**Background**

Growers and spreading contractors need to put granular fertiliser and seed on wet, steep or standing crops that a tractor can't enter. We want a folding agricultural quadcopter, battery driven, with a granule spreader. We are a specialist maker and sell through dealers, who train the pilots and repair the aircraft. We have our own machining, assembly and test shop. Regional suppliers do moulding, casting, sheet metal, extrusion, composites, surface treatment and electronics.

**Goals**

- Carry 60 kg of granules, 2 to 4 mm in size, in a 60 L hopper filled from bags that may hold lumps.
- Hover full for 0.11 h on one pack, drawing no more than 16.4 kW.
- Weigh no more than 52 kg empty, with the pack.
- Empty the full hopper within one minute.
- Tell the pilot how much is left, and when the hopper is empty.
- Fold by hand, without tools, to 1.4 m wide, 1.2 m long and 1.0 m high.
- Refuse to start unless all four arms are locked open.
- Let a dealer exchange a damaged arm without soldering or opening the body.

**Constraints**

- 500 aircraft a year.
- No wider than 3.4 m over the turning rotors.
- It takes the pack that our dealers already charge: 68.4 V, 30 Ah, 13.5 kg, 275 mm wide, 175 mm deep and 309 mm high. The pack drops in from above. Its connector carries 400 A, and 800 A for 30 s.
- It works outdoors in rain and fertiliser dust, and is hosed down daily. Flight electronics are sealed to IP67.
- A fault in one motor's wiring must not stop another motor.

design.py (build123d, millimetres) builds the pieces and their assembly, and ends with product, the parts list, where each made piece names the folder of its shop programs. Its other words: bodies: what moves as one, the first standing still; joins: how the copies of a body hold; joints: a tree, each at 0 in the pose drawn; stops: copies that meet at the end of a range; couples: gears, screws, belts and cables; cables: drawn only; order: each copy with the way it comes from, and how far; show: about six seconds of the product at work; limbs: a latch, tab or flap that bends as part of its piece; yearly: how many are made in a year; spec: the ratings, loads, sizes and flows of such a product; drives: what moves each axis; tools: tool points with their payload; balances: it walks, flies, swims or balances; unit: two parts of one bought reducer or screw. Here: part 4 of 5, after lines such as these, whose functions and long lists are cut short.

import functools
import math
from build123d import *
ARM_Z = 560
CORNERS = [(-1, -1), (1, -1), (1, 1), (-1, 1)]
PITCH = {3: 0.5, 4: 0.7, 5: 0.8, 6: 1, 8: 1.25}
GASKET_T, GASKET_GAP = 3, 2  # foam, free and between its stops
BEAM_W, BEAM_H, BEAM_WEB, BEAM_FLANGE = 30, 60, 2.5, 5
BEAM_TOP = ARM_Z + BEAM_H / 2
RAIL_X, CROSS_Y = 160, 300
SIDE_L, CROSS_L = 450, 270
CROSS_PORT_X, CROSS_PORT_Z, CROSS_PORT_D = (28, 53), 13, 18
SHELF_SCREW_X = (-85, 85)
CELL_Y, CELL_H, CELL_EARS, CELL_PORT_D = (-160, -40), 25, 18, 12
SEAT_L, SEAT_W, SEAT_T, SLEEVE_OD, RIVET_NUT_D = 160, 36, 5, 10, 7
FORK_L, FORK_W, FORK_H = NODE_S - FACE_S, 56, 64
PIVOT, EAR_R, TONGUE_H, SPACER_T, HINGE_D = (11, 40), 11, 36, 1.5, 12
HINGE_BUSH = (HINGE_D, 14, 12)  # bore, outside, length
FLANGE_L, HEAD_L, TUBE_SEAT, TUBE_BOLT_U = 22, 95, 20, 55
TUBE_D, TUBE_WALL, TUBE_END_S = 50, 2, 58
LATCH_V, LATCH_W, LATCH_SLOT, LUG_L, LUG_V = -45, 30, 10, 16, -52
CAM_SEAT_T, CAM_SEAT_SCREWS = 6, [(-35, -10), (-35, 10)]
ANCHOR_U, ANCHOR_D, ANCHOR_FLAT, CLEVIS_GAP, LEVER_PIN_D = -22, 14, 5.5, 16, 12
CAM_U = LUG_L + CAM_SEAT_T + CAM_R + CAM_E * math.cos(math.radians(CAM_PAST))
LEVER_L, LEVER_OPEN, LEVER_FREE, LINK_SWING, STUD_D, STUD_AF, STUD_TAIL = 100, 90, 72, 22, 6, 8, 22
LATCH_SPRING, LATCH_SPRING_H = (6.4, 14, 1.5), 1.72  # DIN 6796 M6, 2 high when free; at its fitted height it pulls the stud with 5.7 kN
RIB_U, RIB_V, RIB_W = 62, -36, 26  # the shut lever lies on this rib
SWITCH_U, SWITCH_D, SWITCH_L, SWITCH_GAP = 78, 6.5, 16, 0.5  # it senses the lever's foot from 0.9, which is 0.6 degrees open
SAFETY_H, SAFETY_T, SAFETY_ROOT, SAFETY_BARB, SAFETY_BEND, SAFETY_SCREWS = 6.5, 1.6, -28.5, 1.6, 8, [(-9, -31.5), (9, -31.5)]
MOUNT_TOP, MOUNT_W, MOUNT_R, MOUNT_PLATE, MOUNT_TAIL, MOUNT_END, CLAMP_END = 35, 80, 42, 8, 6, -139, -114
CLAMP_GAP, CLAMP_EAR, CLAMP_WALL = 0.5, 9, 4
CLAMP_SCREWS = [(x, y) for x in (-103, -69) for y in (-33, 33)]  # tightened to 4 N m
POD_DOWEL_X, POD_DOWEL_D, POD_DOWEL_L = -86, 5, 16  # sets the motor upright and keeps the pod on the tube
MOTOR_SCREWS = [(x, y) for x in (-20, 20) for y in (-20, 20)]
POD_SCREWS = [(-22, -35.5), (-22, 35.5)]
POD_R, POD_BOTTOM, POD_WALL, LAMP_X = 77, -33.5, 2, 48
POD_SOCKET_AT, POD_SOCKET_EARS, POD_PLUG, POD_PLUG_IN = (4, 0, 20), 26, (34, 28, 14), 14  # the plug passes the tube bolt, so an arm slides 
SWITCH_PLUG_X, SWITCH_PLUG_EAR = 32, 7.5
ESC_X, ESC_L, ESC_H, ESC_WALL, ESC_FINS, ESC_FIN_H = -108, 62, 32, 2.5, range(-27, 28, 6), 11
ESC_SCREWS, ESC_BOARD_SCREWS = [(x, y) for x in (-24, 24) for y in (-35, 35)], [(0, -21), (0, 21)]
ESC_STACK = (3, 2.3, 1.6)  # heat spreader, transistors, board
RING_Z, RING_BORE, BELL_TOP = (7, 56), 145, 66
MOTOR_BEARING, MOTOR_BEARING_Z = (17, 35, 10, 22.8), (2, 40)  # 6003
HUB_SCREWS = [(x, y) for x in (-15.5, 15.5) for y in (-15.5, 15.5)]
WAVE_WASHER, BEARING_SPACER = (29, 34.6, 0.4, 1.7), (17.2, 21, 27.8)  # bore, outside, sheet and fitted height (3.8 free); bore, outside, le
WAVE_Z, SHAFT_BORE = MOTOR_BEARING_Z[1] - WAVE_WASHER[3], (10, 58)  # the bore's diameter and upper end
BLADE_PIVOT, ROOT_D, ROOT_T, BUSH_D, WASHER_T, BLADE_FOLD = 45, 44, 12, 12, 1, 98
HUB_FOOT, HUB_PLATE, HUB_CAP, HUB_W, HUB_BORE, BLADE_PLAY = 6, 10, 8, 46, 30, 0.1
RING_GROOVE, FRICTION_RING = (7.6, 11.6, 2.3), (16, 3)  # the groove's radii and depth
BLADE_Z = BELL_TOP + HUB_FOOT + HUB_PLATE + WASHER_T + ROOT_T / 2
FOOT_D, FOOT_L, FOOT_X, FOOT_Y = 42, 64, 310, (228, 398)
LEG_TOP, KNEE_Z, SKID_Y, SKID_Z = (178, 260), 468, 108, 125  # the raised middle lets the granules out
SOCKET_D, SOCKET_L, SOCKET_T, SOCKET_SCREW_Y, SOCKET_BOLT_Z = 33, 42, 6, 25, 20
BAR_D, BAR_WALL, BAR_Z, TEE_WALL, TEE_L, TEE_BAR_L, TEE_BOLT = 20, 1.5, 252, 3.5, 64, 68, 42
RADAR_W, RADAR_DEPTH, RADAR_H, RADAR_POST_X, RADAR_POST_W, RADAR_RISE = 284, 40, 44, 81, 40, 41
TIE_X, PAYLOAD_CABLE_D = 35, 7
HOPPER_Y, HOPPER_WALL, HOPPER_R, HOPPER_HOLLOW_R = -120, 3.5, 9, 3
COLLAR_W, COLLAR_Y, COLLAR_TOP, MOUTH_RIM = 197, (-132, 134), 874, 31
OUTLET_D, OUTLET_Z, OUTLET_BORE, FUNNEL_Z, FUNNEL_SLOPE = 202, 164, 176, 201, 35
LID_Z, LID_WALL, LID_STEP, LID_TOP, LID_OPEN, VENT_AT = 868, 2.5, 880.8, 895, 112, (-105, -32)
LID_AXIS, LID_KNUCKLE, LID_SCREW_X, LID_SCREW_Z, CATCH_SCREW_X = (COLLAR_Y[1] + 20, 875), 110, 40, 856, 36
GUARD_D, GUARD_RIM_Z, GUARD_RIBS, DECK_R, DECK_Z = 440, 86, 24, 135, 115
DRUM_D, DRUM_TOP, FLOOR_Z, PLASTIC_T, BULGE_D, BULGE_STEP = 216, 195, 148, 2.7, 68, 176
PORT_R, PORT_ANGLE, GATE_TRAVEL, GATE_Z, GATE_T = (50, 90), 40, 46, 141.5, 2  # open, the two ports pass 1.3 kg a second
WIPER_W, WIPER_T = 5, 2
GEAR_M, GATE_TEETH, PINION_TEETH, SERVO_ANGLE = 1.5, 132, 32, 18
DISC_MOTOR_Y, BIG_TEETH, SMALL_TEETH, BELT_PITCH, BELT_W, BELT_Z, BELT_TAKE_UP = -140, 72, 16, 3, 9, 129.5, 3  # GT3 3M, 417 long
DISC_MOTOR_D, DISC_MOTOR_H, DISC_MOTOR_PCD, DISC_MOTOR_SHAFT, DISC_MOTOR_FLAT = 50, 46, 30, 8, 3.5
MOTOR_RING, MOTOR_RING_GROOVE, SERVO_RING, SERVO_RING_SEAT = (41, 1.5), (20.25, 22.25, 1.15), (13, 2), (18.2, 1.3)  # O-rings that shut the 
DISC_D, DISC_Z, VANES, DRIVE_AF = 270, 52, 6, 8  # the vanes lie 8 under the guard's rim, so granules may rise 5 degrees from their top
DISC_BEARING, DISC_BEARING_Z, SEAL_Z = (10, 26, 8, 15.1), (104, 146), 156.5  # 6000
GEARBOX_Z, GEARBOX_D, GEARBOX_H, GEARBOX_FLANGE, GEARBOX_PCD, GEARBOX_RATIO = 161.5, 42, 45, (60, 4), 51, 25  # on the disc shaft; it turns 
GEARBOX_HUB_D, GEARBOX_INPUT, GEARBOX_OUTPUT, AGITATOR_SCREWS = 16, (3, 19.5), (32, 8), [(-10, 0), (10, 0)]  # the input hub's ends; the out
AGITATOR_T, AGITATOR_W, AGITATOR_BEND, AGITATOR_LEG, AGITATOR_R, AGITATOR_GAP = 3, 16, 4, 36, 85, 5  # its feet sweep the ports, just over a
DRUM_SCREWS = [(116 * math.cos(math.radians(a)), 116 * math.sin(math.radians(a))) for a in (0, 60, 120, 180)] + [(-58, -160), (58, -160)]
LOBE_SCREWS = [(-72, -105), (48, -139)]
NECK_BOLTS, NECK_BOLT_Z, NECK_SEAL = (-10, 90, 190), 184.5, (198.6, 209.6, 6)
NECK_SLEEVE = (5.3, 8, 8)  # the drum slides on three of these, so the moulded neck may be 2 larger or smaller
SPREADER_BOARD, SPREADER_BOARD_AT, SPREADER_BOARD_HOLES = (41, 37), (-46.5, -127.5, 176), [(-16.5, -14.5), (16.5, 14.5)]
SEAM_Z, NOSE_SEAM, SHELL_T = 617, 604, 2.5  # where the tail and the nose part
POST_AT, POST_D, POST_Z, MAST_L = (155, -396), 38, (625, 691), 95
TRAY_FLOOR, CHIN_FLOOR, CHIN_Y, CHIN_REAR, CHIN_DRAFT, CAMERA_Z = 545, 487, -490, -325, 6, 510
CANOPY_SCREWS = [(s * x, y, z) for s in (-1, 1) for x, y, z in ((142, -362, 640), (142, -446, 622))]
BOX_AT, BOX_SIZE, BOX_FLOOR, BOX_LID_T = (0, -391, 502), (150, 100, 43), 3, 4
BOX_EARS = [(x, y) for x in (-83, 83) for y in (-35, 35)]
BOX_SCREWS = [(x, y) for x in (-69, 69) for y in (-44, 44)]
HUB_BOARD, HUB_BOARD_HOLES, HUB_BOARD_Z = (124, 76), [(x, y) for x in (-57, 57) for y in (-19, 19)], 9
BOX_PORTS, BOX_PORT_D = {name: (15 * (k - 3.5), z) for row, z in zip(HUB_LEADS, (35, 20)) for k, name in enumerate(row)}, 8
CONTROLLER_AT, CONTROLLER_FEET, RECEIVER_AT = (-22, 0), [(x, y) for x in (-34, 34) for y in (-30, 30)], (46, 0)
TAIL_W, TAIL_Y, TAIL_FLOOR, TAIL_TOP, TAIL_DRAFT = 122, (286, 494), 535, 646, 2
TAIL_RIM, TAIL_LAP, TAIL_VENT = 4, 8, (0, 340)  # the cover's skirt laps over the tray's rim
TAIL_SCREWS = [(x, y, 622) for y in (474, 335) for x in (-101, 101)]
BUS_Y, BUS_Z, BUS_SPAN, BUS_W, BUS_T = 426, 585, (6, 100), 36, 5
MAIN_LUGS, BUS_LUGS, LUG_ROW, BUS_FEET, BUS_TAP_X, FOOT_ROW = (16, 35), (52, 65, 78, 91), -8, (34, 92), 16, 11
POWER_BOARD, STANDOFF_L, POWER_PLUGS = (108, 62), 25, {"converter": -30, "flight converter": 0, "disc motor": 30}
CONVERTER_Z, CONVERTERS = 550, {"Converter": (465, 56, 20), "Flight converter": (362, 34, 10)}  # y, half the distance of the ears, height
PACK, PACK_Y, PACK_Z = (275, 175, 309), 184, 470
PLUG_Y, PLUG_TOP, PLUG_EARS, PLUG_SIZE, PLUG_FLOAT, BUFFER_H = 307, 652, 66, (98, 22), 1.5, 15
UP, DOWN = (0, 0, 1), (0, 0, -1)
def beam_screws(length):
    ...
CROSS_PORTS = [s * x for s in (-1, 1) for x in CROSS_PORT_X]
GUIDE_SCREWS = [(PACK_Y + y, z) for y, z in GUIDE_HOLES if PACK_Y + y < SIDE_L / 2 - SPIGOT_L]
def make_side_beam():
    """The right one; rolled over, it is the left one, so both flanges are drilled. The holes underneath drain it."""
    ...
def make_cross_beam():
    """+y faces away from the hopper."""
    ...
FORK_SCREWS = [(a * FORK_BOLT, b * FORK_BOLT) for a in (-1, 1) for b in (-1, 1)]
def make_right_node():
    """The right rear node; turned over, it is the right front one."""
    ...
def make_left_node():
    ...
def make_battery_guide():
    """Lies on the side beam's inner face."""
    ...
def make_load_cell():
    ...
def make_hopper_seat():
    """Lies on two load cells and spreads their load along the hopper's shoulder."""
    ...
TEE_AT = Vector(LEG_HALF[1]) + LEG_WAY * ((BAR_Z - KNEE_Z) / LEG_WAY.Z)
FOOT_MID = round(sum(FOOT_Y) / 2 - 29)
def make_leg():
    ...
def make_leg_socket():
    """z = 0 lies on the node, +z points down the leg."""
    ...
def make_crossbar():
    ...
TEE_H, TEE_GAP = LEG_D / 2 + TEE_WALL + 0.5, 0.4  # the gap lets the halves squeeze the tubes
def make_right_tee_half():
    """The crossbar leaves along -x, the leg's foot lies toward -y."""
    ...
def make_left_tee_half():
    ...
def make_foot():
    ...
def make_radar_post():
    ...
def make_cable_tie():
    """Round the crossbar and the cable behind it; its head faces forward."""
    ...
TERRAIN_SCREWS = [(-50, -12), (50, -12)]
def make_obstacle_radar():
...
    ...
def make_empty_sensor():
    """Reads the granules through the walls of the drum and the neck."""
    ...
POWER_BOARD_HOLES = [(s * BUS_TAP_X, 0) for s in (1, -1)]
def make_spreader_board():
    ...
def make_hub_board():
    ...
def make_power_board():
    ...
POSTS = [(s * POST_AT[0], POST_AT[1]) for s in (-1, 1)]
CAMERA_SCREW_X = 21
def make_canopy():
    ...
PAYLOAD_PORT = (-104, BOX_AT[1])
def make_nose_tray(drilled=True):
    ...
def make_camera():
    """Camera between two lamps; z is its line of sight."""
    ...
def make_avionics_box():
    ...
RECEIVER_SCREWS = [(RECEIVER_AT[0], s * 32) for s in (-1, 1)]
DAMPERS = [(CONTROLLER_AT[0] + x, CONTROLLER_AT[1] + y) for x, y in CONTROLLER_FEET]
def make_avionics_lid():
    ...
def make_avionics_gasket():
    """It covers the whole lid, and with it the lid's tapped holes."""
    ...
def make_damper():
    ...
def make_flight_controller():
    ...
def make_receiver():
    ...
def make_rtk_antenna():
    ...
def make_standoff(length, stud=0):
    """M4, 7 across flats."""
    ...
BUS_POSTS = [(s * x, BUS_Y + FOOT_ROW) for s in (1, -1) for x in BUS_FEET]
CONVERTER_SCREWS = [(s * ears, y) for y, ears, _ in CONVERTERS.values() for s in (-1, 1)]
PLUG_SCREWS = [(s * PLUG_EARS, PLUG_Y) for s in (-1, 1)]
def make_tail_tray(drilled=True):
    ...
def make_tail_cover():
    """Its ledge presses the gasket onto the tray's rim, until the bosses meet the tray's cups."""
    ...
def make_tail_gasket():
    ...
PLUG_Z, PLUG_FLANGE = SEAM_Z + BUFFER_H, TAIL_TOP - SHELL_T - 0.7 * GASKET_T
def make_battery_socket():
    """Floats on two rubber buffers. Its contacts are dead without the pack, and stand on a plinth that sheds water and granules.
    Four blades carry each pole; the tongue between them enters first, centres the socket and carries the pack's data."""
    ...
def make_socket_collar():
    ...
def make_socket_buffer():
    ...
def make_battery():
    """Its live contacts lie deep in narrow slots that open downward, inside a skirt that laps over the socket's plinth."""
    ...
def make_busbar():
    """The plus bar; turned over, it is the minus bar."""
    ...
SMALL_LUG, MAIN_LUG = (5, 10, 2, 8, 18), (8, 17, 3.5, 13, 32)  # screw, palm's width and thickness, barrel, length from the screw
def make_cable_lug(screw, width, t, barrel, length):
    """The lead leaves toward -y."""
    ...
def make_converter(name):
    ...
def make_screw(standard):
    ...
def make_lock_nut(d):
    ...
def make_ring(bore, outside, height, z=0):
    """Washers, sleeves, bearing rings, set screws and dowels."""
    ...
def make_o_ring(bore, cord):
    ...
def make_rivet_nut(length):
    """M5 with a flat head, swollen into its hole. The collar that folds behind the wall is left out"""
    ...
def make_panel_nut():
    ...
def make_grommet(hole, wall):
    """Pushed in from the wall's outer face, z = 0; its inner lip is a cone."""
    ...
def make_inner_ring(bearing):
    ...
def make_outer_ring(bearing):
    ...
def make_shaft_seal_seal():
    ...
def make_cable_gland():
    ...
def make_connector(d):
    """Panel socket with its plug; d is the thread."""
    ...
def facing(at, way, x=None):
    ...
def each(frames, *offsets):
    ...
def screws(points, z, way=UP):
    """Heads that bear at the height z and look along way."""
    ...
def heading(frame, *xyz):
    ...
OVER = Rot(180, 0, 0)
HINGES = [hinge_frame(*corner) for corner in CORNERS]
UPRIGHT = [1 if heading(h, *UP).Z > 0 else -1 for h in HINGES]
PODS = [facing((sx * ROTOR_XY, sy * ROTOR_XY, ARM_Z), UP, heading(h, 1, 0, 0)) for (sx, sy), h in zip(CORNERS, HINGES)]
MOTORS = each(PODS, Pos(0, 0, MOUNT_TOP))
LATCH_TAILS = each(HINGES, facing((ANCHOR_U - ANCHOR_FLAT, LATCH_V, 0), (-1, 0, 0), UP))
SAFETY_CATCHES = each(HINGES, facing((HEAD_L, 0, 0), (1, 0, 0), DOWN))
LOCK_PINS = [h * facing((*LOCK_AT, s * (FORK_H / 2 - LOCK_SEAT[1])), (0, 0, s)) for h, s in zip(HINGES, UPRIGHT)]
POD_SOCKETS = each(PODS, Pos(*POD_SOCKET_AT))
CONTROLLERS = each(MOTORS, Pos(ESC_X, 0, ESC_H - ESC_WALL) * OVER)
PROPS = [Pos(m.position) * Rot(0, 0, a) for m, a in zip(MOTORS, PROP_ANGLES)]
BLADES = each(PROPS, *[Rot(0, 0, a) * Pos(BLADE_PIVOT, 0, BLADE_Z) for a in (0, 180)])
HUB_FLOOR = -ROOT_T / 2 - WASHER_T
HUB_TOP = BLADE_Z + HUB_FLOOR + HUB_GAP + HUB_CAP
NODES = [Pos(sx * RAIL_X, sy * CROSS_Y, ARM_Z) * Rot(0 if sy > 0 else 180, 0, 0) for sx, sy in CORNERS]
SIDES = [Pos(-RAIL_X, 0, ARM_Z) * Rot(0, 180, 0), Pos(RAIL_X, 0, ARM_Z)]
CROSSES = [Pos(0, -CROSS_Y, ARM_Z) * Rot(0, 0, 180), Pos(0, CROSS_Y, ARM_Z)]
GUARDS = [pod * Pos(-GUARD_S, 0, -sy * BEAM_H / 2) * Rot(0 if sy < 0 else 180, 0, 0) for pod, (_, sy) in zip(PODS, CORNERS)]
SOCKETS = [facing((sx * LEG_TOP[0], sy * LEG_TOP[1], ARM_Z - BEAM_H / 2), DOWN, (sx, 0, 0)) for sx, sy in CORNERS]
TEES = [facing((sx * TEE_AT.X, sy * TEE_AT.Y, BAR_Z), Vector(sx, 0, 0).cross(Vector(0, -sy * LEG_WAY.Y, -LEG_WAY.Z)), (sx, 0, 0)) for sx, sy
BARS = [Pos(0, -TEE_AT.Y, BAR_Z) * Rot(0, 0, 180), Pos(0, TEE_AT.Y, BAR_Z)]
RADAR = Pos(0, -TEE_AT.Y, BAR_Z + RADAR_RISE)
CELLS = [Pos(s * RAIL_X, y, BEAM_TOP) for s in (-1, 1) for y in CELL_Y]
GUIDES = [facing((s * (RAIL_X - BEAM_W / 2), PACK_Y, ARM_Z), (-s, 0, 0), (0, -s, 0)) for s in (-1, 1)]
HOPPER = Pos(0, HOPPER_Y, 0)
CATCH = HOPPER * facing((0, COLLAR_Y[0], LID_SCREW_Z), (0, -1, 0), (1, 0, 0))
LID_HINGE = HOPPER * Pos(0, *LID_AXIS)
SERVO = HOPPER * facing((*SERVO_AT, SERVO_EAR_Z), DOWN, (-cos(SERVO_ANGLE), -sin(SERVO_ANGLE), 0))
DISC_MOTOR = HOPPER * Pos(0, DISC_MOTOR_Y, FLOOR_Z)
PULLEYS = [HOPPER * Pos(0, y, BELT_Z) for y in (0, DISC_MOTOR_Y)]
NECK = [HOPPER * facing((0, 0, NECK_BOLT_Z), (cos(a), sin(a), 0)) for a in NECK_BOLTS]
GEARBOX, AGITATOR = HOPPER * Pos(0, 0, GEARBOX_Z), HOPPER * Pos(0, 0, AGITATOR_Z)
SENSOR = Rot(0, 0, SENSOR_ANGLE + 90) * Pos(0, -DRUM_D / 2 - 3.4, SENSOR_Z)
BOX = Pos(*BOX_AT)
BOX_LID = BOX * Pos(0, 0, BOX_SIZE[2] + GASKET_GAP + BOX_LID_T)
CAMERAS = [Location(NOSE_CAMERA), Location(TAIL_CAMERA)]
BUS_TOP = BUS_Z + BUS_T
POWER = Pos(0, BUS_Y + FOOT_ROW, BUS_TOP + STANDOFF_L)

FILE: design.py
LUGS, BATTERY_LUGS = ([Pos(s * x, BUS_Y + LUG_ROW, BUS_TOP) for s in (1, -1) for x in row] for row in (BUS_LUGS, MAIN_LUGS))

PLACES = {
    "Side beam": SIDES,
    "Cross beam": CROSSES,
    "Left node": [NODES[0], NODES[3]],
    "Right node": NODES[1:3],
    "Beam screw, thread lock": [b * facing((0, s, z * BEAM_H / 2), (0, 0, z)) for b in SIDES for s in beam_screws(SIDE_L) for z in (1, -1)]
                  + [b * facing((s, 0, z * BEAM_H / 2), (0, 0, z)) for b in CROSSES for s in beam_screws(CROSS_L) for z in (1, -1)],
    "Guide rivet nut": [facing((s * (RAIL_X - BEAM_W / 2), y, ARM_Z + z), (-s, 0, 0)) for s in (-1, 1) for y, z in GUIDE_SCREWS],
    "Harness grommet": each(CROSSES, *[facing((x, BEAM_W / 2, CROSS_PORT_Z), (0, 1, 0)) for x in CROSS_PORTS]),
    "Load cell grommet": [Pos(s * RAIL_X, sum(CELL_Y) / 2, BEAM_TOP) for s in (-1, 1)],
    "Battery guide": GUIDES,
    "Guide screw": [facing((s * (RAIL_X - BEAM_W / 2 - 3), y, ARM_Z + z), (-s, 0, 0)) for s in (-1, 1) for y, z in GUIDE_SCREWS],
    "Load cell": CELLS,
    "Load cell screw": each(CELLS, *screws([(0, -CELL_EARS), (0, CELL_EARS)], 4)),
    "Leg": [Rot(0, 0, 180), Location()],
    "Foot": [facing((sx * FOOT_X, sy * FOOT_MID, FOOT_D / 2), (0, 1, 0)) for sx, sy in CORNERS],
    "Leg socket": SOCKETS,
    "Socket screw": each(SOCKETS, *screws([(RAIL_X - LEG_TOP[0], s * SOCKET_SCREW_Y) for s in (-1, 1)], SOCKET_T)),
    "Socket bolt": each(SOCKETS, facing((SOCKET_D / 2, 0, SOCKET_BOLT_Z), (1, 0, 0))),
    "Socket nut": each(SOCKETS, facing((-SOCKET_D / 2, 0, SOCKET_BOLT_Z), (-1, 0, 0))),
    "Crossbar": BARS,
    "Cable tie": [facing((s * TIE_X, -TEE_AT.Y, BAR_Z), (1, 0, 0), (0, 1, 0)) for s in (-1, 1)],
    "Right tee half": TEES,
    "Left tee half": each(TEES, OVER),
    "Tee bolt": each(TEES, *screws([(0, 0), (-TEE_BOLT, 0)], TEE_H)),
    "Tee nut": each(TEES, *screws([(0, 0), (-TEE_BOLT, 0)], -TEE_H, DOWN)),
    "Radar post": [RADAR * Pos(s * RADAR_POST_X, 0, -RADAR_RISE) for s in (-1, 1)],
    "Radar screw": each([RADAR], *screws([(-RADAR_POST_X, 0), (RADAR_POST_X, 0)], -RADAR_RISE - 13, DOWN)),
    "Obstacle radar": [RADAR],
    "Terrain radar": [RADAR],
    "Terrain radar screw": each([RADAR], *screws(TERRAIN_SCREWS, -14, DOWN)),
    "Hinge fork": HINGES,
    "Fork screw, thread lock": each(HINGES, *[facing((-FORK_SEAT, y, z), (1, 0, 0)) for y, z in FORK_SCREWS]),
    "Hinge spacer": each(HINGES, Pos(*PIVOT, TONGUE_H / 2), Pos(*PIVOT, -TONGUE_H / 2) * OVER),
    "Fork bush": each(HINGES, *[facing((*PIVOT, s * (EAR_GAP + 0.1)), (0, 0, s)) for s in (1, -1)]),
    "Tongue bush": each(HINGES, *[facing((*PIVOT, s * (TONGUE_H / 2 - 0.5 - HINGE_BUSH[2])), (0, 0, s)) for s in (1, -1)]),
    "Hinge bolt": [h * facing((*PIVOT, s * FORK_H / 2), (0, 0, s)) for h, s in zip(HINGES, UPRIGHT)],
    "Hinge washer": [h * facing((*PIVOT, -s * FORK_H / 2), (0, 0, -s)) for h, s in zip(HINGES, UPRIGHT)],
    "Hinge screw, thread lock": [h * facing((*PIVOT, -s * (FORK_H / 2 + 1.6)), (0, 0, -s)) for h, s in zip(HINGES, UPRIGHT)],
    "Latch pin": each(HINGES, Pos(ANCHOR_U, LATCH_V)),
    "Lever pin": each(HINGES, Pos(CAM_U, LATCH_V)),
    "Latch stud": each(HINGES, facing((ANCHOR_U - STUD_TAIL, LATCH_V, 0), (1, 0, 0), (0, 1, 0))),
    "Latch spring washer": each(LATCH_TAILS, Location(), Pos(0, 0, 2 * LATCH_SPRING_H) * OVER),
    "Latch nut": each(LATCH_TAILS, Pos(0, 0, 2 * LATCH_SPRING_H)),
    "Cam seat": HINGES,
    "Cam seat screw": each(HINGES, *[facing((0, y, z), (-1, 0, 0)) for y, z in CAM_SEAT_SCREWS]),
    "Safety catch": SAFETY_CATCHES,
    "Safety catch screw": each(SAFETY_CATCHES, *screws(SAFETY_SCREWS, 2.5)),
    "Fold lock pin": LOCK_PINS,
    "Fold lock ball": each(LOCK_PINS, *[Rot(0, 0, a) * Pos(*LOCK_BALL_AT) for a in (0, 180)]),
    "Latch lever": each(HINGES, Pos(CAM_U, LATCH_V)),
    "Front hinge guard": GUARDS[:2],
    "Rear hinge guard": GUARDS[2:],
    "Hinge guard screw": each(GUARDS, *screws(GUARD_SCREWS, 3)),
    "Arm switch": each(HINGES, facing((SWITCH_U, RIB_V + SWITCH_GAP, 0), (0, 1, 0))),
    "Arm head": HINGES,
    "Arm tube": [h * facing((TUBE_SEAT, 0, 0), (0, 0, s), (1, 0, 0)) for h, s in zip(HINGES, UPRIGHT)],
    "Tube bolt": [h * facing((TUBE_BOLT_U, 0, s * FORK_W / 2), (0, 0, s)) for h, s in zip(HINGES, UPRIGHT)],
    "Tube nut": [h * facing((TUBE_BOLT_U, 0, -s * FORK_W / 2), (0, 0, -s)) for h, s in zip(HINGES, UPRIGHT)],
    "Tube liner": each(PODS, facing((-TUBE_END_S, 0, 0), (-1, 0, 0), UP)),
    "Pod dowel": each(PODS, Pos(POD_DOWEL_X, 0, MOUNT_TOP - POD_DOWEL_L)),
    "Motor mount": PODS,
    "Clamp cap": PODS,
    "Clamp screw": each(PODS, *screws(CLAMP_SCREWS, -CLAMP_EAR, DOWN)),
    "Motor screw, thread lock": each(PODS, *screws(MOTOR_SCREWS, MOUNT_TOP - MOUNT_PLATE, DOWN)),
    "Pod socket": POD_SOCKETS,
    "Pod socket screw": each(PODS, *screws(POD_SOCKET_SCREWS, POD_SOCKET_AT[2] - 3, DOWN)),
    "Pod plug": each(POD_SOCKETS, Pos(POD_SOCKET_X[0] + POD_PLUG_IN, 0, POD_SOCKET_AXIS)),
    "Switch plug": each(PODS, Pos(SWITCH_PLUG_X, 0, MOUNT_TOP - MOUNT_PLATE)),
    "Switch plug screw": each(PODS, *screws([SWITCH_PLUG_SCREW], MOUNT_TOP - MOUNT_PLATE - 2, DOWN)),
    "Pod cover": PODS,
    "Pod cover screw": each(PODS, *screws(POD_SCREWS, CLAMP_GAP - 3, DOWN)),

    "Navigation lamp": each(PODS, Pos(LAMP_X, 0, POD_BOTTOM)),
    "Speed controller": CONTROLLERS,
    "Speed controller screw": each(CONTROLLERS, *screws(ESC_BOARD_SCREWS, sum(ESC_STACK))),
    "Controller case": each(MOTORS, Pos(ESC_X, 0, 0)),
    "Controller case screw": each(each(MOTORS, Pos(ESC_X, 0, 0)), *screws(ESC_SCREWS, 4)),
    "Motor base": MOTORS,
    "Motor stator": MOTORS,
    "Motor bearing outer ring": each(MOTORS, *[Pos(0, 0, z) for z in MOTOR_BEARING_Z]),
    "Motor bearing inner ring": each(MOTORS, *[Pos(0, 0, z) for z in MOTOR_BEARING_Z]),
    "Bearing cover": each(MOTORS, Pos(0, 0, -7.5)),
    "Bearing spacer": each(MOTORS, Pos(0, 0, MOTOR_BEARING_Z[0] + MOTOR_BEARING[2])),
    "Bearing wave washer": each(MOTORS, Pos(0, 0, WAVE_Z)),
    "Motor shaft": PROPS,
    "Shaft circlip": each(PROPS, Pos(0, 0, 0.95)),
    "Motor bell": PROPS,
    "Motor magnet ring": PROPS,
    "Lower propeller clamp": each(PROPS, Pos(0, 0, BELL_TOP)),
    "Upper propeller clamp": each(PROPS, Pos(0, 0, HUB_TOP - HUB_CAP)),
    "Hub screw, thread lock": each(PROPS, *screws(HUB_SCREWS, HUB_TOP)),
    "Blade bush": each(BLADES, Pos(0, 0, HUB_FLOOR)),
    "Blade washer": each(BLADES, Pos(0, 0, HUB_FLOOR), Pos(0, 0, ROOT_T / 2 + BLADE_PLAY)),
    "Blade friction ring": each(BLADES, Pos(0, 0, (ROOT_T - RING_GROOVE[2] + BLADE_PLAY) / 2)),
    "Blade bolt, thread lock": each(BLADES, Pos(0, 0, HUB_TOP - BLADE_Z)),
    "Clockwise propeller blade": BLADES[0:2] + BLADES[4:6],
    "Anticlockwise propeller blade": BLADES[2:4] + BLADES[6:8],
    "Hopper seat": [Pos(s * RAIL_X, sum(CELL_Y) / 2, BEAM_TOP + CELL_H) for s in (-1, 1)],
    "Hopper": [HOPPER],
    "Hopper sleeve": each(CELLS, Pos(0, 0, CELL_H + SEAT_T)),
    "Hopper washer": each(CELLS, Pos(0, 0, CELL_H + SEAT_T + HOPPER_WALL)),
    "Hopper screw": each(CELLS, Pos(0, 0, CELL_H + SEAT_T + HOPPER_WALL + 1.6)),
    "Lump screen": [HOPPER * Pos(0, 0, COLLAR_TOP)],
    "Lid": [HOPPER],
    "Lid seal": [HOPPER * Pos(0, 0, LID_STEP - LID_WALL)],
    "Lid vent": [HOPPER * Pos(*VENT_AT, LID_TOP - 6)],
    "Lid hinge": [LID_HINGE],
    "Lid pin": [LID_HINGE * facing((s * LID_KNUCKLE / 2, 0, 0), (s, 0, 0)) for s in (-1, 1)],
    "Lid hinge screw": [HOPPER * facing((s * LID_SCREW_X, COLLAR_Y[1] - HOPPER_WALL, LID_SCREW_Z), (0, -1, 0)) for s in (-1, 1)],
    "Lid catch": [CATCH],
    "Catch screw": each([CATCH], *screws([(-CATCH_SCREW_X, 0), (CATCH_SCREW_X, 0)], 3)),
    "Catch nut": each([CATCH], *screws([(-CATCH_SCREW_X, 0), (CATCH_SCREW_X, 0)], -HOPPER_WALL, DOWN)),
    "Spreader housing": [HOPPER],
    "Spreader guard": [HOPPER],
    "Drum screw": each([HOPPER], *screws(DRUM_SCREWS, DECK_Z + 3)),
    "Neck sleeve": each(NECK, Pos(0, 0, OUTLET_D / 2 + 1)),
    "Neck bolt": each(NECK, Pos(0, 0, OUTLET_D / 2 + 1 + NECK_SLEEVE[2])),
    "Neck nut": each(NECK, Pos(0, 0, OUTLET_D / 2)),
    "Neck seal": [HOPPER * Pos(0, 0, OUTLET_Z + HOPPER_R)],
    "Disc bearing outer ring": [HOPPER * Pos(0, 0, z) for z in DISC_BEARING_Z],
    "Disc bearing inner ring": [HOPPER * Pos(0, 0, z) for z in DISC_BEARING_Z],
    "Shaft seal": [HOPPER * Pos(0, 0, SEAL_Z)],
    "Disc shaft": [HOPPER],
    "Spreading disc": [HOPPER * Pos(0, 0, DISC_Z)],
    "Agitator": [AGITATOR],
    "Agitator screw, thread lock": each([AGITATOR], *screws(AGITATOR_SCREWS, AGITATOR_T)),
    **{f"Agitator gearbox {part}": [GEARBOX] for part in ("case", "input", "output")},
    "Gearbox screw": each([GEARBOX], *screws(GEARBOX_SCREWS, GEARBOX_FLANGE[1])),
    "Disc washer": [HOPPER * Pos(0, 0, DISC_Z) * OVER],
    "Disc screw, thread lock": [HOPPER * Pos(0, 0, DISC_Z - 1.2) * OVER],
    "Disc pulley": PULLEYS[:1],
    "Motor pulley": PULLEYS[1:],
    "Pulley set screw": [p * facing((0, flat + 5, PULLEY_SCREW_Z), (0, 1, 0)) for p, flat in zip(PULLEYS, (PULLEY_FLAT, DISC_MOTOR_FLAT))],
    "Disc belt": PULLEYS[:1],
    "Disc motor case": [DISC_MOTOR],
    "Disc motor shaft": [DISC_MOTOR],
    "Disc motor screw": each([DISC_MOTOR], *screws(DISC_MOTOR_SCREWS, SLIDE_Z - FLOOR_Z, DOWN)),
    "Disc motor O-ring": [DISC_MOTOR * Pos(0, 0, -MOTOR_RING_GROOVE[2] / 2)],
    "Motor slide": [HOPPER * Pos(0, DISC_MOTOR_Y, SLIDE_Z)],
    "Jack screw": [HOPPER * facing(JACK_AT, (0, -1, 0))],
    "Servo O-ring": [HOPPER * Pos(*SERVO_AT, (FLOOR_Z - SERVO_RING_SEAT[1] + SERVO_EAR_Z - 10) / 2)],
    "Gate": [HOPPER * Pos(0, 0, GATE_Z)],
    "Gate wiper": [HOPPER * Rot(0, 0, a) * Pos(0, 0, FLOOR_Z - PLASTIC_T - WIPER_T) for a in PORTS],
    "Thermal pad": [DISC_MOTOR * Pos(0, 0, DISC_MOTOR_H)],
    "Gate servo case": [SERVO],
    "Gate servo output": [SERVO],
    "Gate pinion": [HOPPER * Pos(*SERVO_AT, SERVO_EAR_Z - 16.9) * Rot(0, 0, SERVO_ANGLE)],
    "Pinion screw": [SERVO * Pos(0, 0, 16.9)],
    "Servo screw": each([HOPPER], *screws(SERVO_SCREWS, SERVO_EAR_Z)),
    "Empty sensor": [HOPPER * SENSOR],
    "Spreader board": [HOPPER * Pos(*SPREADER_BOARD_AT)],
    "Spreader board screw": each([HOPPER], *screws(SPREADER_POSTS, SPREADER_BOARD_AT[2] + 1.6)),
    "Drive gasket": [HOPPER * Pos(0, 0, DRUM_TOP + GASKET_GAP - GASKET_T)],
    "Drive cover": [HOPPER * Pos(0, 0, DRUM_TOP + GASKET_GAP)],
    "Drive cover screw": each([HOPPER], *screws(LOBE_SCREWS, DRUM_TOP + GASKET_GAP + DRIVE_COVER_T)),
    "Payload connector": [HOPPER * facing(Vector(SOCKET_AT) - (0, 0.2, 0), (0, -1, 0), (1, 0, 0))],
    "Connector nut": [HOPPER * facing(Vector(SOCKET_AT) + (0, 2.8, 0), (0, 1, 0), (1, 0, 0))],
    "Cable gland": [Pos(*PAYLOAD_PORT, CHIN_FLOOR) * OVER],
    "Nose tray": [Location()],
    "Canopy": [Location()],
    "Tail tray": [Location()],
    "Tail cover": [Location()],
    "Tray screw": screws([(x, s * CROSS_Y) for s in (-1, 1) for x in SHELF_SCREW_X], BEAM_TOP + 3),
    "Cover screw": [facing((x, y, z - 3), DOWN) for x, y, z in CANOPY_SCREWS + TAIL_SCREWS],
    "Camera": CAMERAS,
    "Camera screw": each(CAMERAS, *screws([(-CAMERA_SCREW_X, 0), (CAMERA_SCREW_X, 0)], -SHELL_T, DOWN)),
    "Antenna mast": [Pos(x, y, TRAY_FLOOR + SHELL_T) for x, y in POSTS],
    "Mast screw": screws(POSTS, TRAY_FLOOR, DOWN),
    "RTK antenna": [Pos(x, y, TRAY_FLOOR + SHELL_T + MAST_L) for x, y in POSTS],
    "Avionics box": [BOX],
    "Avionics box screw": each([BOX], *screws(BOX_EARS, BOX_FLOOR)),
    "Box connector": [BOX * facing((x, -BOX_SIZE[1] / 2, z), (0, -1, 0), (1, 0, 0)) for x, z in BOX_PORTS.values()],
    "Hub board": [BOX * Pos(0, 0, HUB_BOARD_Z)],
    "Hub board screw": each([BOX], *screws(HUB_BOARD_HOLES, HUB_BOARD_Z + 1.6)),
    "Avionics gasket": [BOX_LID * Pos(0, 0, -BOX_LID_T - GASKET_T)],
    "Avionics lid": [BOX_LID * Pos(0, 0, -BOX_LID_T)],
    "Avionics lid screw": each([BOX_LID], *screws(BOX_SCREWS, 0)),
    "Damper": [BOX_LID * Pos(x, y) for x, y in DAMPERS],
    "Flight controller": [BOX_LID * Pos(*CONTROLLER_AT, 8)],
    "Flight controller screw": each([BOX_LID], *screws(DAMPERS, 11)),
    "Radio receiver": [BOX_LID * Pos(*RECEIVER_AT)],
    "Receiver screw": each([BOX_LID], *screws(RECEIVER_SCREWS, 3)),
    "Busbar": [Pos(0, BUS_Y, BUS_Z), Pos(0, BUS_Y, BUS_TOP) * Rot(0, 180, 0)],
    "Busbar screw": screws(BUS_POSTS, BUS_TOP),
    "Cable lug": LUGS,
    "Lug screw": each(LUGS, Pos(0, 0, SMALL_LUG[2])),
    "Battery lug": BATTERY_LUGS,
    "Battery lug screw": each(BATTERY_LUGS, Pos(0, 0, MAIN_LUG[2])),
    "Board standoff": each([POWER], *[Pos(x, y, -STANDOFF_L) for x, y in POWER_BOARD_HOLES]),
    "Power board": [POWER],
    "Power board screw": each([POWER], *screws(POWER_BOARD_HOLES, 1.6)),
    **{name: [Pos(0, y, CONVERTER_Z)] for name, (y, _, _) in CONVERTERS.items()},
    "Converter screw": screws(CONVERTER_SCREWS, CONVERTER_Z + 3),
    "Tail vent": [Pos(*TAIL_VENT, TAIL_FLOOR) * OVER],
    "Tail gasket": [Pos(0, 0, SEAM_Z + GASKET_GAP - GASKET_T)],
    "Socket buffer": screws(PLUG_SCREWS, SEAM_Z),
    "Battery socket": [Pos(0, PLUG_Y, PLUG_Z)],
    "Battery socket screw": screws(PLUG_SCREWS, SEAM_Z - 3, DOWN) + screws(PLUG_SCREWS, PLUG_Z + 4),
    "Socket collar": [Pos(0, PLUG_Y, PLUG_FLANGE)],
    "Battery": [Pos(0, PACK_Y, PACK_Z)],
}
# Screws named for thread lock take the strong grade; the other machine screws in metal, unless they have a lock nut, take the removable one.
SCREWS = {
    "Beam screw, thread lock": "ISO7380 M6x14", "Guide screw": "ISO7380 M5x16", "Load cell screw": "ISO4762 M4x10", "Socket screw": "ISO4762 M5x16", "Socket bolt": "ISO4762 M4x40", "Tee bolt": "ISO4762 M4x40",
    "Radar screw": "ISO4762 M4x60", "Terrain radar screw": "ISO4762 M3x20", "Fork screw, thread lock": "ISO4762 M6x35", "Hinge screw, thread lock": "ISO7380 M6x12", "Hinge guard screw": "ISO4762 M4x10",
    "Tube bolt": "ISO4762 M5x65", "Clamp screw": "ISO4762 M5x20", "Motor screw, thread lock": "ISO4762 M5x16", "Pod cover screw": "ISO4762 M4x10", "Controller case screw": "ISO4762 M4x10",
    "Hub screw, thread lock": "ISO4762 M5x50", "Blade bolt, thread lock": "ISO7380 M8x35", "Hopper screw": "ISO4762 M6x20", "Lid hinge screw": "ISO7380 M4x12", "Catch screw": "ISO7380 M4x12",
    "Drum screw": "TAPPING 3.5x13", "Neck bolt": "ISO4762 M5x25", "Disc screw, thread lock": "ISO7380 M5x12", "Disc motor screw": "ISO4762 M3x14", "Pinion screw": "ISO4762 M3x6",
    "Servo screw": "TAPPING 2.9x9.5", "Spreader board screw": "TAPPING 2.9x9.5", "Drive cover screw": "TAPPING 2.9x9.5", "Tray screw": "ISO7380 M5x8", "Cover screw": "TAPPING 3.5x13",
    "Camera screw": "ISO4762 M3x8", "Mast screw": "ISO4762 M4x10", "Avionics box screw": "TAPPING 3.5x13", "Hub board screw": "ISO4762 M3x6", "Avionics lid screw": "ISO4762 M3x10",
    "Flight controller screw": "ISO4762 M3x8", "Receiver screw": "ISO4762 M3x6", "Busbar screw": "TAPPING 3.5x16", "Lug screw": "ISO7380 M5x8", "Power board screw": "ISO4762 M4x10",
    "Converter screw": "TAPPING 3.5x13", "Battery socket screw": "ISO4762 M4x8", "Speed controller screw": "ISO4762 M3x14", "Pod socket screw": "ISO4762 M3x10", "Switch plug screw": "ISO4762 M3x8",
    "Cam seat screw": "ISO4762 M3x20", "Safety catch screw": "ISO4762 M3x8", "Agitator screw, thread lock": "ISO7380 M4x8", "Battery lug screw": "ISO7380 M8x10",
    "Gearbox screw": "TAPPING 3.5x16", "Jack screw": "ISO4762 M4x12",
}


if __name__ == "__main__":
    def placed(name, piece):
        return [place * piece for place in PLACES[name]]

    def screwed(name):
        return placed(name, make_screw(SCREWS[name]))

    assembly = Compound(children=[
        *placed("Side beam", make_side_beam()),  # Side beam
        *placed("Cross beam", make_cross_beam()),  # Cross beam
        *placed("Left node", make_left_node()),  # Left node
        *placed("Right node", make_right_node()),  # Right node
        *screwed("Beam screw, thread lock"),  # Beam screw, thread lock
        *placed("Guide rivet nut", make_rivet_nut(13)),  # Guide rivet nut
        *placed("Harness grommet", make_grommet(CROSS_PORT_D, BEAM_WEB)),  # Harness grommet
        *placed("Load cell grommet", make_grommet(CELL_PORT_D, BEAM_FLANGE)),  # Load cell grommet
        *placed("Battery guide", make_battery_guide()),  # Battery guide
        *screwed("Guide screw"),  # Guide screw
        *placed("Load cell", make_load_cell()),  # Load cell
        *screwed("Load cell screw"),  # Load cell screw
        *placed("Leg", make_leg()),  # Leg
        *placed("Foot", make_foot()),  # Foot
        *placed("Leg socket", make_leg_socket()),  # Leg socket
        *screwed("Socket screw"),  # Socket screw
        *screwed("Socket bolt"),  # Socket bolt
        *placed("Socket nut", make_lock_nut(4)),  # Socket nut
        *placed("Crossbar", make_crossbar()),  # Crossbar
        *placed("Cable tie", make_cable_tie()),  # Cable tie
        *placed("Right tee half", make_right_tee_half()),  # Right tee half
        *placed("Left tee half", make_left_tee_half()),  # Left tee half
        *screwed("Tee bolt"),  # Tee bolt
        *placed("Tee nut", make_lock_nut(4)),  # Tee nut
        *placed("Radar post", make_radar_post()),  # Radar post
        *screwed("Radar screw"),  # Radar screw
        *placed("Obstacle radar", make_obstacle_radar()),  # Obstacle radar
        *placed("Terrain radar", make_terrain_radar()),  # Terrain radar
        *screwed("Terrain radar screw"),  # Terrain radar screw
        *placed("Hinge fork", make_hinge_fork()),  # Hinge fork
        *screwed("Fork screw, thread lock"),  # Fork screw, thread lock
        *placed("Hinge spacer", make_ring(HINGE_D + 0.2, 18, SPACER_T)),  # Hinge spacer
        *placed("Fork bush", make_hinge_bush()),  # Fork bush
        *placed("Tongue bush", make_hinge_bush()),  # Tongue bush
        *placed("Hinge bolt", make_hinge_bolt()),  # Hinge bolt
        *placed("Hinge washer", make_ring(6.4, 18, 1.6)),  # Hinge washer
        *screwed("Hinge screw, thread lock"),  # Hinge screw, thread lock
        *placed("Latch pin", make_latch_pin()),  # Latch pin
        *placed("Lever pin", make_lever_pin()),  # Lever pin
        *placed("Latch stud", make_latch_stud()),  # Latch stud
        *placed("Latch spring washer", make_latch_spring()),  # Latch spring washer
        *placed("Latch nut", make_lock_nut(6)),  # Latch nut
        *placed("Latch lever", make_latch_lever()),  # Latch lever
        *placed("Cam seat", make_cam_seat()),  # Cam seat
        *screwed("Cam seat screw"),  # Cam seat screw
        *placed("Safety catch", make_safety_catch()),  # Safety catch
        *screwed("Safety catch screw"),  # Safety catch screw
        *placed("Fold lock pin", make_fold_lock_pin()),  # Fold lock pin
        *placed("Fold lock ball", make_fold_lock_ball()),  # Fold lock ball
        *placed("Front hinge guard", make_front_hinge_guard()),  # Front hinge guard
        *placed("Rear hinge guard", make_rear_hinge_guard()),  # Rear hinge guard
        *screwed("Hinge guard screw"),  # Hinge guard screw
        *placed("Arm switch", make_ring(0, SWITCH_D, SWITCH_L)),  # Arm switch
        *placed("Arm head", make_arm_head()),  # Arm head
        *placed("Arm tube", make_arm_tube()),  # Arm tube
        *screwed("Tube bolt"),  # Tube bolt
        *placed("Tube nut", make_lock_nut(5)),  # Tube nut
        *placed("Tube liner", make_tube_liner()),  # Tube liner
        *placed("Pod dowel", make_ring(0, POD_DOWEL_D, POD_DOWEL_L)),  # Pod dowel
        *placed("Motor mount", make_motor_mount()),  # Motor mount
        *placed("Clamp cap", make_clamp_cap()),  # Clamp cap
        *screwed("Clamp screw"),  # Clamp screw
        *screwed("Motor screw, thread lock"),  # Motor screw, thread lock
        *placed("Pod socket", make_pod_socket()),  # Pod socket
        *screwed("Pod socket screw"),  # Pod socket screw
        *placed("Pod plug", make_pod_plug()),  # Pod plug
        *placed("Switch plug", make_switch_plug()),  # Switch plug
        *screwed("Switch plug screw"),  # Switch plug screw
        *placed("Pod cover", make_pod_cover()),  # Pod cover
        *screwed("Pod cover screw"),  # Pod cover screw
        *placed("Navigation lamp", make_navigation_lamp()),  # Navigation lamp
        *placed("Speed controller", make_speed_controller()),  # Speed controller
        *screwed("Speed controller screw"),  # Speed controller screw
        *placed("Controller case", make_controller_case()),  # Controller case
        *screwed("Controller case screw"),  # Controller case screw
        *placed("Motor base", make_motor_base()),  # Motor base
        *placed("Motor stator", make_stator()),  # Motor stator
        *placed("Motor bearing outer ring", make_outer_ring(MOTOR_BEARING)),  # Motor bearing outer ring
        *placed("Motor bearing inner ring", make_inner_ring(MOTOR_BEARING)),  # Motor bearing inner ring
        *placed("Bearing cover", make_bearing_cover()),  # Bearing cover
        *placed("Bearing spacer", make_ring(*BEARING_SPACER)),  # Bearing spacer
        *placed("Bearing wave washer", make_wave_washer()),  # Bearing wave washer
        *placed("Motor shaft", make_motor_shaft()),  # Motor shaft
        *placed("Shaft circlip", make_external_circlip_ring()),  # Shaft circlip
        *placed("Motor bell", make_motor_bell()),  # Motor bell
        *placed("Motor magnet ring", make_magnet_ring()),  # Motor magnet ring
        *placed("Lower propeller clamp", make_lower_propeller_clamp()),  # Lower propeller clamp
        *placed("Upper propeller clamp", make_upper_propeller_clamp()),  # Upper propeller clamp
        *screwed("Hub screw, thread lock"),  # Hub screw, thread lock
        *placed("Blade bush", make_blade_bush()),  # Blade bush
        *placed("Blade washer", make_ring(BUSH_D + 0.2, ROOT_D, WASHER_T)),  # Blade washer
        *placed("Blade friction ring", make_o_ring(*FRICTION_RING)),  # Blade friction ring
        *screwed("Blade bolt, thread lock"),  # Blade bolt, thread lock
        *placed("Clockwise propeller blade", make_clockwise_blade()),  # Clockwise propeller blade
        *placed("Anticlockwise propeller blade", make_anticlockwise_blade()),  # Anticlockwise propeller blade
        *placed("Hopper seat", make_hopper_seat()),  # Hopper seat
        *placed("Hopper", make_hopper()),  # Hopper
        *placed("Hopper sleeve", make_ring(6.4, SLEEVE_OD, HOPPER_WALL)),  # Hopper sleeve
        *placed("Hopper washer", make_ring(6.4, 18, 1.6)),  # Hopper washer
        *screwed("Hopper screw"),  # Hopper screw
        *placed("Lump screen", make_lump_screen()),  # Lump screen
        *placed("Lid", make_lid()),  # Lid
        *placed("Lid seal", make_lid_seal()),  # Lid seal
        *placed("Lid vent", make_breather_vent(LID_WALL)),  # Lid vent
        *placed("Lid hinge", make_lid_hinge()),  # Lid hinge
        *placed("Lid pin", make_lid_pin()),  # Lid pin
        *screwed("Lid hinge screw"),  # Lid hinge screw
        *placed("Lid catch", make_lid_catch()),  # Lid catch
        *screwed("Catch screw"),  # Catch screw
        *placed("Catch nut", make_lock_nut(4)),  # Catch nut
        *placed("Spreader housing", make_spreader_housing()),  # Spreader housing
        *placed("Spreader guard", make_spreader_guard()),  # Spreader guard
        *screwed("Drum screw"),  # Drum screw
        *placed("Neck sleeve", make_ring(*NECK_SLEEVE)),  # Neck sleeve
        *screwed("Neck bolt"),  # Neck bolt
        *placed("Neck nut", make_rivet_nut(16)),  # Neck nut
        *placed("Neck seal", make_ring(*NECK_SEAL)),  # Neck seal
        *placed("Disc bearing outer ring", make_outer_ring(DISC_BEARING)),  # Disc bearing outer ring
        *placed("Disc bearing inner ring", make_inner_ring(DISC_BEARING)),  # Disc bearing inner ring
        *placed("Shaft seal", make_shaft_seal_seal()),  # Shaft seal
        *placed("Disc shaft", make_disc_shaft()),  # Disc shaft
        *placed("Spreading disc", make_spreading_disc()),  # Spreading disc
        *placed("Agitator", make_agitator()),  # Agitator
        *placed("Agitator gearbox case", make_gearbox_case()),  # Agitator gearbox case
        *placed("Agitator gearbox input", make_gearbox_input()),  # Agitator gearbox input
        *placed("Agitator gearbox output", make_gearbox_output()),  # Agitator gearbox output
        *screwed("Gearbox screw"),  # Gearbox screw
        *screwed("Agitator screw, thread lock"),  # Agitator screw, thread lock
        *placed("Disc washer", make_ring(5.3, 15, 1.2)),  # Disc washer
        *screwed("Disc screw, thread lock"),  # Disc screw, thread lock
        *placed("Disc pulley", make_pulley(BIG_TEETH, 12, 26, 2)),  # Disc pulley
        *placed("Motor pulley", make_pulley(SMALL_TEETH, DISC_MOTOR_SHAFT, 18, 2)),  # Motor pulley
        *placed("Pulley set screw", make_ring(0, 4, 5, -5)),  # Pulley set screw
        *placed("Disc belt", make_belt()),  # Disc belt
        *placed("Disc motor case", make_disc_motor_case()),  # Disc motor case
        *placed("Disc motor shaft", make_disc_motor_shaft()),  # Disc motor shaft
        *screwed("Disc motor screw"),  # Disc motor screw
        *placed("Disc motor O-ring", make_o_ring(*MOTOR_RING)),  # Disc motor O-ring
        *placed("Motor slide", make_motor_slide()),  # Motor slide
        *screwed("Jack screw"),  # Jack screw
        *placed("Servo O-ring", make_o_ring(*SERVO_RING)),  # Servo O-ring
        *placed("Thermal pad", make_ring(0, 40, 3.5)),  # Thermal pad
        *placed("Gate", make_gate()),  # Gate
        *placed("Gate wiper", make_gate_wiper()),  # Gate wiper
        *placed("Gate servo case", make_servo_case()),  # Gate servo case
        *placed("Gate servo output", make_servo_output()),  # Gate servo output
        *placed("Gate pinion", make_gate_pinion()),  # Gate pinion
        *screwed("Pinion screw"),  # Pinion screw
        *screwed("Servo screw"),  # Servo screw
        *placed("Empty sensor", make_empty_sensor()),  # Empty sensor
        *placed("Spreader board", make_spreader_board()),  # Spreader board
        *screwed("Spreader board screw"),  # Spreader board screw
        *placed("Drive gasket", make_drive_gasket()),  # Drive gasket
        *placed("Drive cover", make_drive_cover()),  # Drive cover
        *screwed("Drive cover screw"),  # Drive cover screw
        *placed("Payload connector", make_connector(12)),  # Payload connector
        *placed("Connector nut", make_panel_nut()),  # Connector nut
        *placed("Cable gland", make_cable_gland()),  # Cable gland
        *placed("Nose tray", make_nose_tray()),  # Nose tray
        *placed("Canopy", make_canopy()),  # Canopy
        *placed("Tail tray", make_tail_tray()),  # Tail tray
        *placed("Tail cover", make_tail_cover()),  # Tail cover
        *placed("Tail gasket", make_tail_gasket()),  # Tail gasket
        *placed("Tail vent", make_breather_vent(SHELL_T)),  # Tail vent
        *screwed("Tray screw"),  # Tray screw
        *screwed("Cover screw"),  # Cover screw
        *placed("Camera", make_camera()),  # Camera
        *screwed("Camera screw"),  # Camera screw
        *placed("Antenna mast", make_standoff(MAST_L)),  # Antenna mast
        *screwed("Mast screw"),  # Mast screw
        *placed("RTK antenna", make_rtk_antenna()),  # RTK antenna
        *placed("Avionics box", make_avionics_box()),  # Avionics box
        *screwed("Avionics box screw"),  # Avionics box screw
        *placed("Box connector", make_connector(BOX_PORT_D)),  # Box connector
        *placed("Hub board", make_hub_board()),  # Hub board
        *screwed("Hub board screw"),  # Hub board screw
        *placed("Avionics gasket", make_avionics_gasket()),  # Avionics gasket
        *placed("Avionics lid", make_avionics_lid()),  # Avionics lid
        *screwed("Avionics lid screw"),  # Avionics lid screw
        *placed("Damper", make_damper()),  # Damper
        *placed("Flight controller", make_flight_controller()),  # Flight controller
        *screwed("Flight controller screw"),  # Flight controller screw
        *placed("Radio receiver", make_receiver()),  # Radio receiver
        *screwed("Receiver screw"),  # Receiver screw
        *placed("Busbar", make_busbar()),  # Busbar
        *screwed("Busbar screw"),  # Busbar screw
        *placed("Cable lug", make_cable_lug(*SMALL_LUG)),  # Cable lug
        *screwed("Lug screw"),  # Lug screw
        *placed("Battery lug", make_cable_lug(*MAIN_LUG)),  # Battery lug
        *screwed("Battery lug screw"),  # Battery lug screw
        *placed("Board standoff", make_standoff(STANDOFF_L, 6)),  # Board standoff
        *placed("Power board", make_power_board()),  # Power board
        *screwed("Power board screw"),  # Power board screw
        *placed("Converter", make_converter("Converter")),  # Converter
        *placed("Flight converter", make_converter("Flight converter")),  # Flight converter
        *screwed("Converter screw"),  # Converter screw
        *placed("Socket buffer", make_socket_buffer()),  # Socket buffer
        *placed("Battery socket", make_battery_socket()),  # Battery socket
        *screwed("Battery socket screw"),  # Battery socket screw
        *placed("Socket collar", make_socket_collar()),  # Socket collar
        *placed("Battery", make_battery()),  # Battery
    ])


def copies(name, *numbers):
    return [f"{name}-{n}" for n in numbers or range(1, len(PLACES[name]) + 1)]


def share(name, k, parts=4):
    """Numbers of the copies that belong to the k-th arm, blade or side."""
    count = len(PLACES[name]) // parts
    return range(k * count + 1, (k + 1) * count + 1)


def of_arm(k, *names):
    return [copy for name in names for copy in copies(name, *share(name, k))]


def every(*names):
    return [copy for name in names for copy in copies(name)]


def put(name, way=UP, travel=60, numbers=(), own=True):
    """Steps that bring copies from way, which is in their own coordinates unless own is false."""
    ways = {}
    for n in numbers or range(1, len(PLACES[name]) + 1):
        ways.setdefault(tuple(round(v, 5) for v in (heading(PLACES[name][n - 1], *way) if own else Vector(way))), []).append(f"{name}-{n}")
    return [{"put": names, "from": list(way), "travel": travel} for way, names in ways.items()]

def group(name, steps, way, travel):
    return [{"group": name, "steps": steps}, {"put": ["@" + name], "from": list(way), "travel": travel}]


def made(name, material, finish):
    return {name: {"folder": name.lower().replace(" ", "_"), "material": material, "finish": finish}}


def unit(what, material, finish, grams, threads=()):
    return {"bought": what, "material": material, "finish": finish, "grams": grams, **({"threads": list(threads)} if threads else {})}


def thread(d, start, way, length, male=False, pitch=None):
    return {"male": male, "d": d, "pitch": pitch or PITCH[d], "from": list(start), "to": list(Vector(start) + Vector(way) * length)}


ALU, NYLON, ANODISED, BLACK, PLASTIC = "aluminium 6061-T6", "PA6-GF30", "#1c1c1e anodised", "#1c1c1e paint", "#1a1a1b plastic"
OUTRUNNER = "frameless outrunner motor 138 x 32, 36 slots, 42 poles, 45 KV, 18S, 25 N m, 5 kW"
DISC_DRIVE = "brushless motor 50 x 46 with driver and Hall encoder, IP65, 100 V with a 150 V bridge, 500 W, 0.8 N m, 6000 rpm, 8 mm shaft for 220 N side load"
GEARBOX_NAME = "sealed planetary gearbox 42 x 45, 25:1, hollow input, flange output, slip clutch at 8 N m, IP65"
SERVO_NAME = "waterproof servo standard 65 g, IP67, stainless output, digital, 270 deg, 3.2 N m, with potentiometer"
LOCK_PIN = "ball lock pin 8 x 60, round handle, stainless, 28 kN double shear"
POD_CONNECTOR = "keyed and latching, 2 power poles 150 V 100 A (200 A for 30 s) and 6 signal poles, IP67"
PIECES = {
    **{k: v for name in ("Side beam", "Cross beam", "Left node", "Right node", "Leg", "Leg socket", "Crossbar", "Radar post", "Hopper seat", "Motor mount", "Clamp cap", "Motor bell",
                         "Lower propeller clamp", "Upper propeller clamp", "Avionics box", "Avionics lid", "Motor slide") for k, v in made(name, ALU, ANODISED).items()},
    **{k: v for name in ("Battery guide", "Right tee half", "Left tee half", "Front hinge guard", "Rear hinge guard", "Pod cover", "Spreader housing", "Spreader guard", "Spreading disc", "Nose tray", "Tail tray")
       for k, v in made(name, NYLON, PLASTIC).items()},
    **{k: v for name in ("Hinge fork", "Arm head", "Latch lever") for k, v in made(name, "aluminium 7075-T6", ANODISED).items()}, **made("Motor base", ALU, ANODISED), **made("Tube liner", ALU, "aluminium"),
    **made("Controller case", "aluminium A380", BLACK), **made("Gate wiper", "felt", "grey felt"),
    **{k: v for name in ("Drive gasket", "Avionics gasket", "Tail gasket", "Socket collar") for k, v in made(name, "foam", "black foam").items()},
    **{k: v for name in ("Blade bush", "Disc shaft") for k, v in made(name, "stainless steel 303", "stainless steel").items()},
    **{k: v for name in ("Hinge bolt", "Latch pin", "Lever pin", "Latch stud", "Cam seat", "Motor shaft") for k, v in made(name, "stainless steel 420", "stainless steel").items()},
    **made("Gate", "stainless steel 304", "stainless steel"), **made("Agitator", "stainless steel 304", "stainless steel"),
    **{f"{hand} propeller blade": unit(f"folding propeller blade 56 x 24 inch, {hand.lower()}, carbon fibre, steel-lined bore, balanced in pairs, 2600 rpm", "carbon fibre", "#2c2c2e plastic", 250) for hand in ("Clockwise", "Anticlockwise")},
    **made("Foot", "rubber EPDM", "black rubber"), **made("Bearing cover", "rubber EPDM", "black rubber"), **made("Lid hinge", "acetal (POM)", PLASTIC), **made("Lid catch", "acetal (POM)", PLASTIC),
    **made("Safety catch", "acetal (POM)", PLASTIC),
    **made("Hopper", "HDPE", "#ececea plastic"), **made("Lid", "PP", "#08080a plastic"), **made("Lump screen", "PP", PLASTIC),
    **made("Drive cover", "aluminium 5052-H32", ANODISED), **made("Canopy", "ASA", "#a4a4a6 plastic"), **made("Tail cover", "ASA", "#a4a4a6 plastic"), **made("Busbar", "copper", "copper"),
    **{k: v for name in ("Hub board", "Power board", "Spreader board") for k, v in made(name, "FR4", "green plastic").items()},
    **{name: {"bought": standard} for name, standard in SCREWS.items()},
    **{name: {"bought": "ISO10511 M4"} for name in ("Socket nut", "Tee nut", "Catch nut")}, "Tube nut": {"bought": "ISO7040 M5"}, "Latch nut": {"bought": "ISO7040 M6"},
    "Pod dowel": {"bought": "ISO2338 5x16"}, "Latch spring washer": unit("conical spring washer DIN 6796 M6, 6.4 x 14 x 1.5, 2 high when free", "stainless spring steel", "stainless steel", 1.4),
    "Fold lock pin": unit(LOCK_PIN, "stainless steel 304", PLASTIC, 38), "Fold lock ball": unit(LOCK_PIN, "stainless steel 420", "stainless steel", 0.1),
    **{name: unit("wrapped composite bush 12 x 14 x 12", "mild steel strip with sintered bronze and PTFE lining", "tin-plated steel", 3.68) for name in ("Fork bush", "Tongue bush")},
    "Pod socket": unit("flanged hybrid socket, " + POD_CONNECTOR, "PA6", PLASTIC, 24), "Pod plug": unit("hybrid cable plug, " + POD_CONNECTOR, "PA6", PLASTIC, 20),
    "Switch plug": unit("keyed inline plug and socket, 3 poles, IP67, with an ear for an M3 screw", "PA6", PLASTIC, 2.5),
    "Bearing spacer": unit("spacer sleeve 17.2 x 21 x 27.8", "steel", "steel", 25),
    "Bearing wave washer": {**unit("wave spring washer for bearing 6003, 34.6 x 29 x 0.4, 60 N", "spring steel", "bright steel", 0.9), "flexible": True},
    "Blade friction ring": {"bought": "ORING 16x3"}, "Disc motor O-ring": {"bought": "ORING 41x1.5"}, "Servo O-ring": {"bought": "ORING 13x2"},
    "Hinge spacer": unit("shim washer 12 x 18 x 1.5, acetal", "acetal (POM)", "white plastic", 0.3),
    "Lid pin": unit("shoulder screw 5 x 5, M4 x 10, with locking patch", "stainless steel", "stainless steel", 3.4, [thread(4, (0, 0, 0), DOWN, 10, True)]),
    "Guide rivet nut": unit("blind rivet nut M5, flat head, sheet 0.5-3, steel", "zinc steel", "zinc steel", 1.96, [thread(5, (0, 0, -6.5), DOWN, 5.5)]),
    "Neck nut": unit("blind rivet nut M5, flat head, knurled, sheet 3-5.5, stainless", "stainless steel", "stainless steel", 2.3, [thread(5, (0, 0, -9.5), DOWN, 5.5)]),
    "Harness grommet": {**unit("push-in rubber grommet for an 18 mm hole, 18 x 14, 2.5 mm panel", "rubber", "black rubber", 1.7), "flexible": True},
    "Load cell grommet": {**unit("push-in rubber grommet for a 12 mm hole, 12 x 8, 5 mm panel", "rubber", "black rubber", 1.2), "flexible": True},
    "Hopper sleeve": unit("spacer sleeve 6.4 x 10 x 3.5", "stainless steel", "stainless steel", 1.3), "Neck seal": unit("self-adhesive EPDM foam tape 6 x 5.5", "foam", "black foam", 3),
    "Payload connector": unit("circular connector M12 with plug, 2 power poles 100 V 12 A and 6 signal poles, IP67", "brass", "nickel", 18, [thread(12, (0, 0, 0), DOWN, 8, True, 1)]),
    "Connector nut": unit("hex lock nut M12x1, 15 across flats, 2.5 high", "brass", "nickel", 1.9, [thread(12, (0, 0, 0), UP, 2.5, pitch=1)]),
    "Pulley set screw": {"bought": "ISO4026 M4x5"}, "Cable gland": {"bought": "GLAND M12"},
    "Motor bearing outer ring": {"bought": "BEARING 6003"}, "Motor bearing inner ring": {"bought": "BEARING 6003"},
    "Disc bearing outer ring": {"bought": "BEARING 6000"}, "Disc bearing inner ring": {"bought": "BEARING 6000"},
    **{name: unit("large washer ISO 7093 M6", "stainless steel", "stainless steel", 2.8) for name in ("Hinge washer", "Hopper washer")},
    "Disc washer": unit("large washer ISO 7093 M5", "stainless steel", "stainless steel", 1.5),
    "Blade washer": unit("thrust washer 12.2 x 44 x 1, PTFE with 25% glass, 12 MPa", "PTFE", "white plastic", 3.1), "Shaft circlip": {**unit("shaft circlip DIN 471 17 x 1, groove 16.2 x 1.1", "spring steel", "blackened spring steel", 0.833), "flexible": True},
    "Shaft seal": unit("rotary shaft seal 10 x 22 x 7, type A, nbr", "rubber", "black rubber", 4.6),
    "Arm tube": unit("carbon fibre tube 50 x 46, cut to length and cross-drilled", "carbon fibre", "#262628 plastic", 300),
    "Motor stator": unit(OUTRUNNER, "electrical steel and copper", "copper", 1490), "Motor magnet ring": unit(OUTRUNNER, "steel and magnets", BLACK, 630),
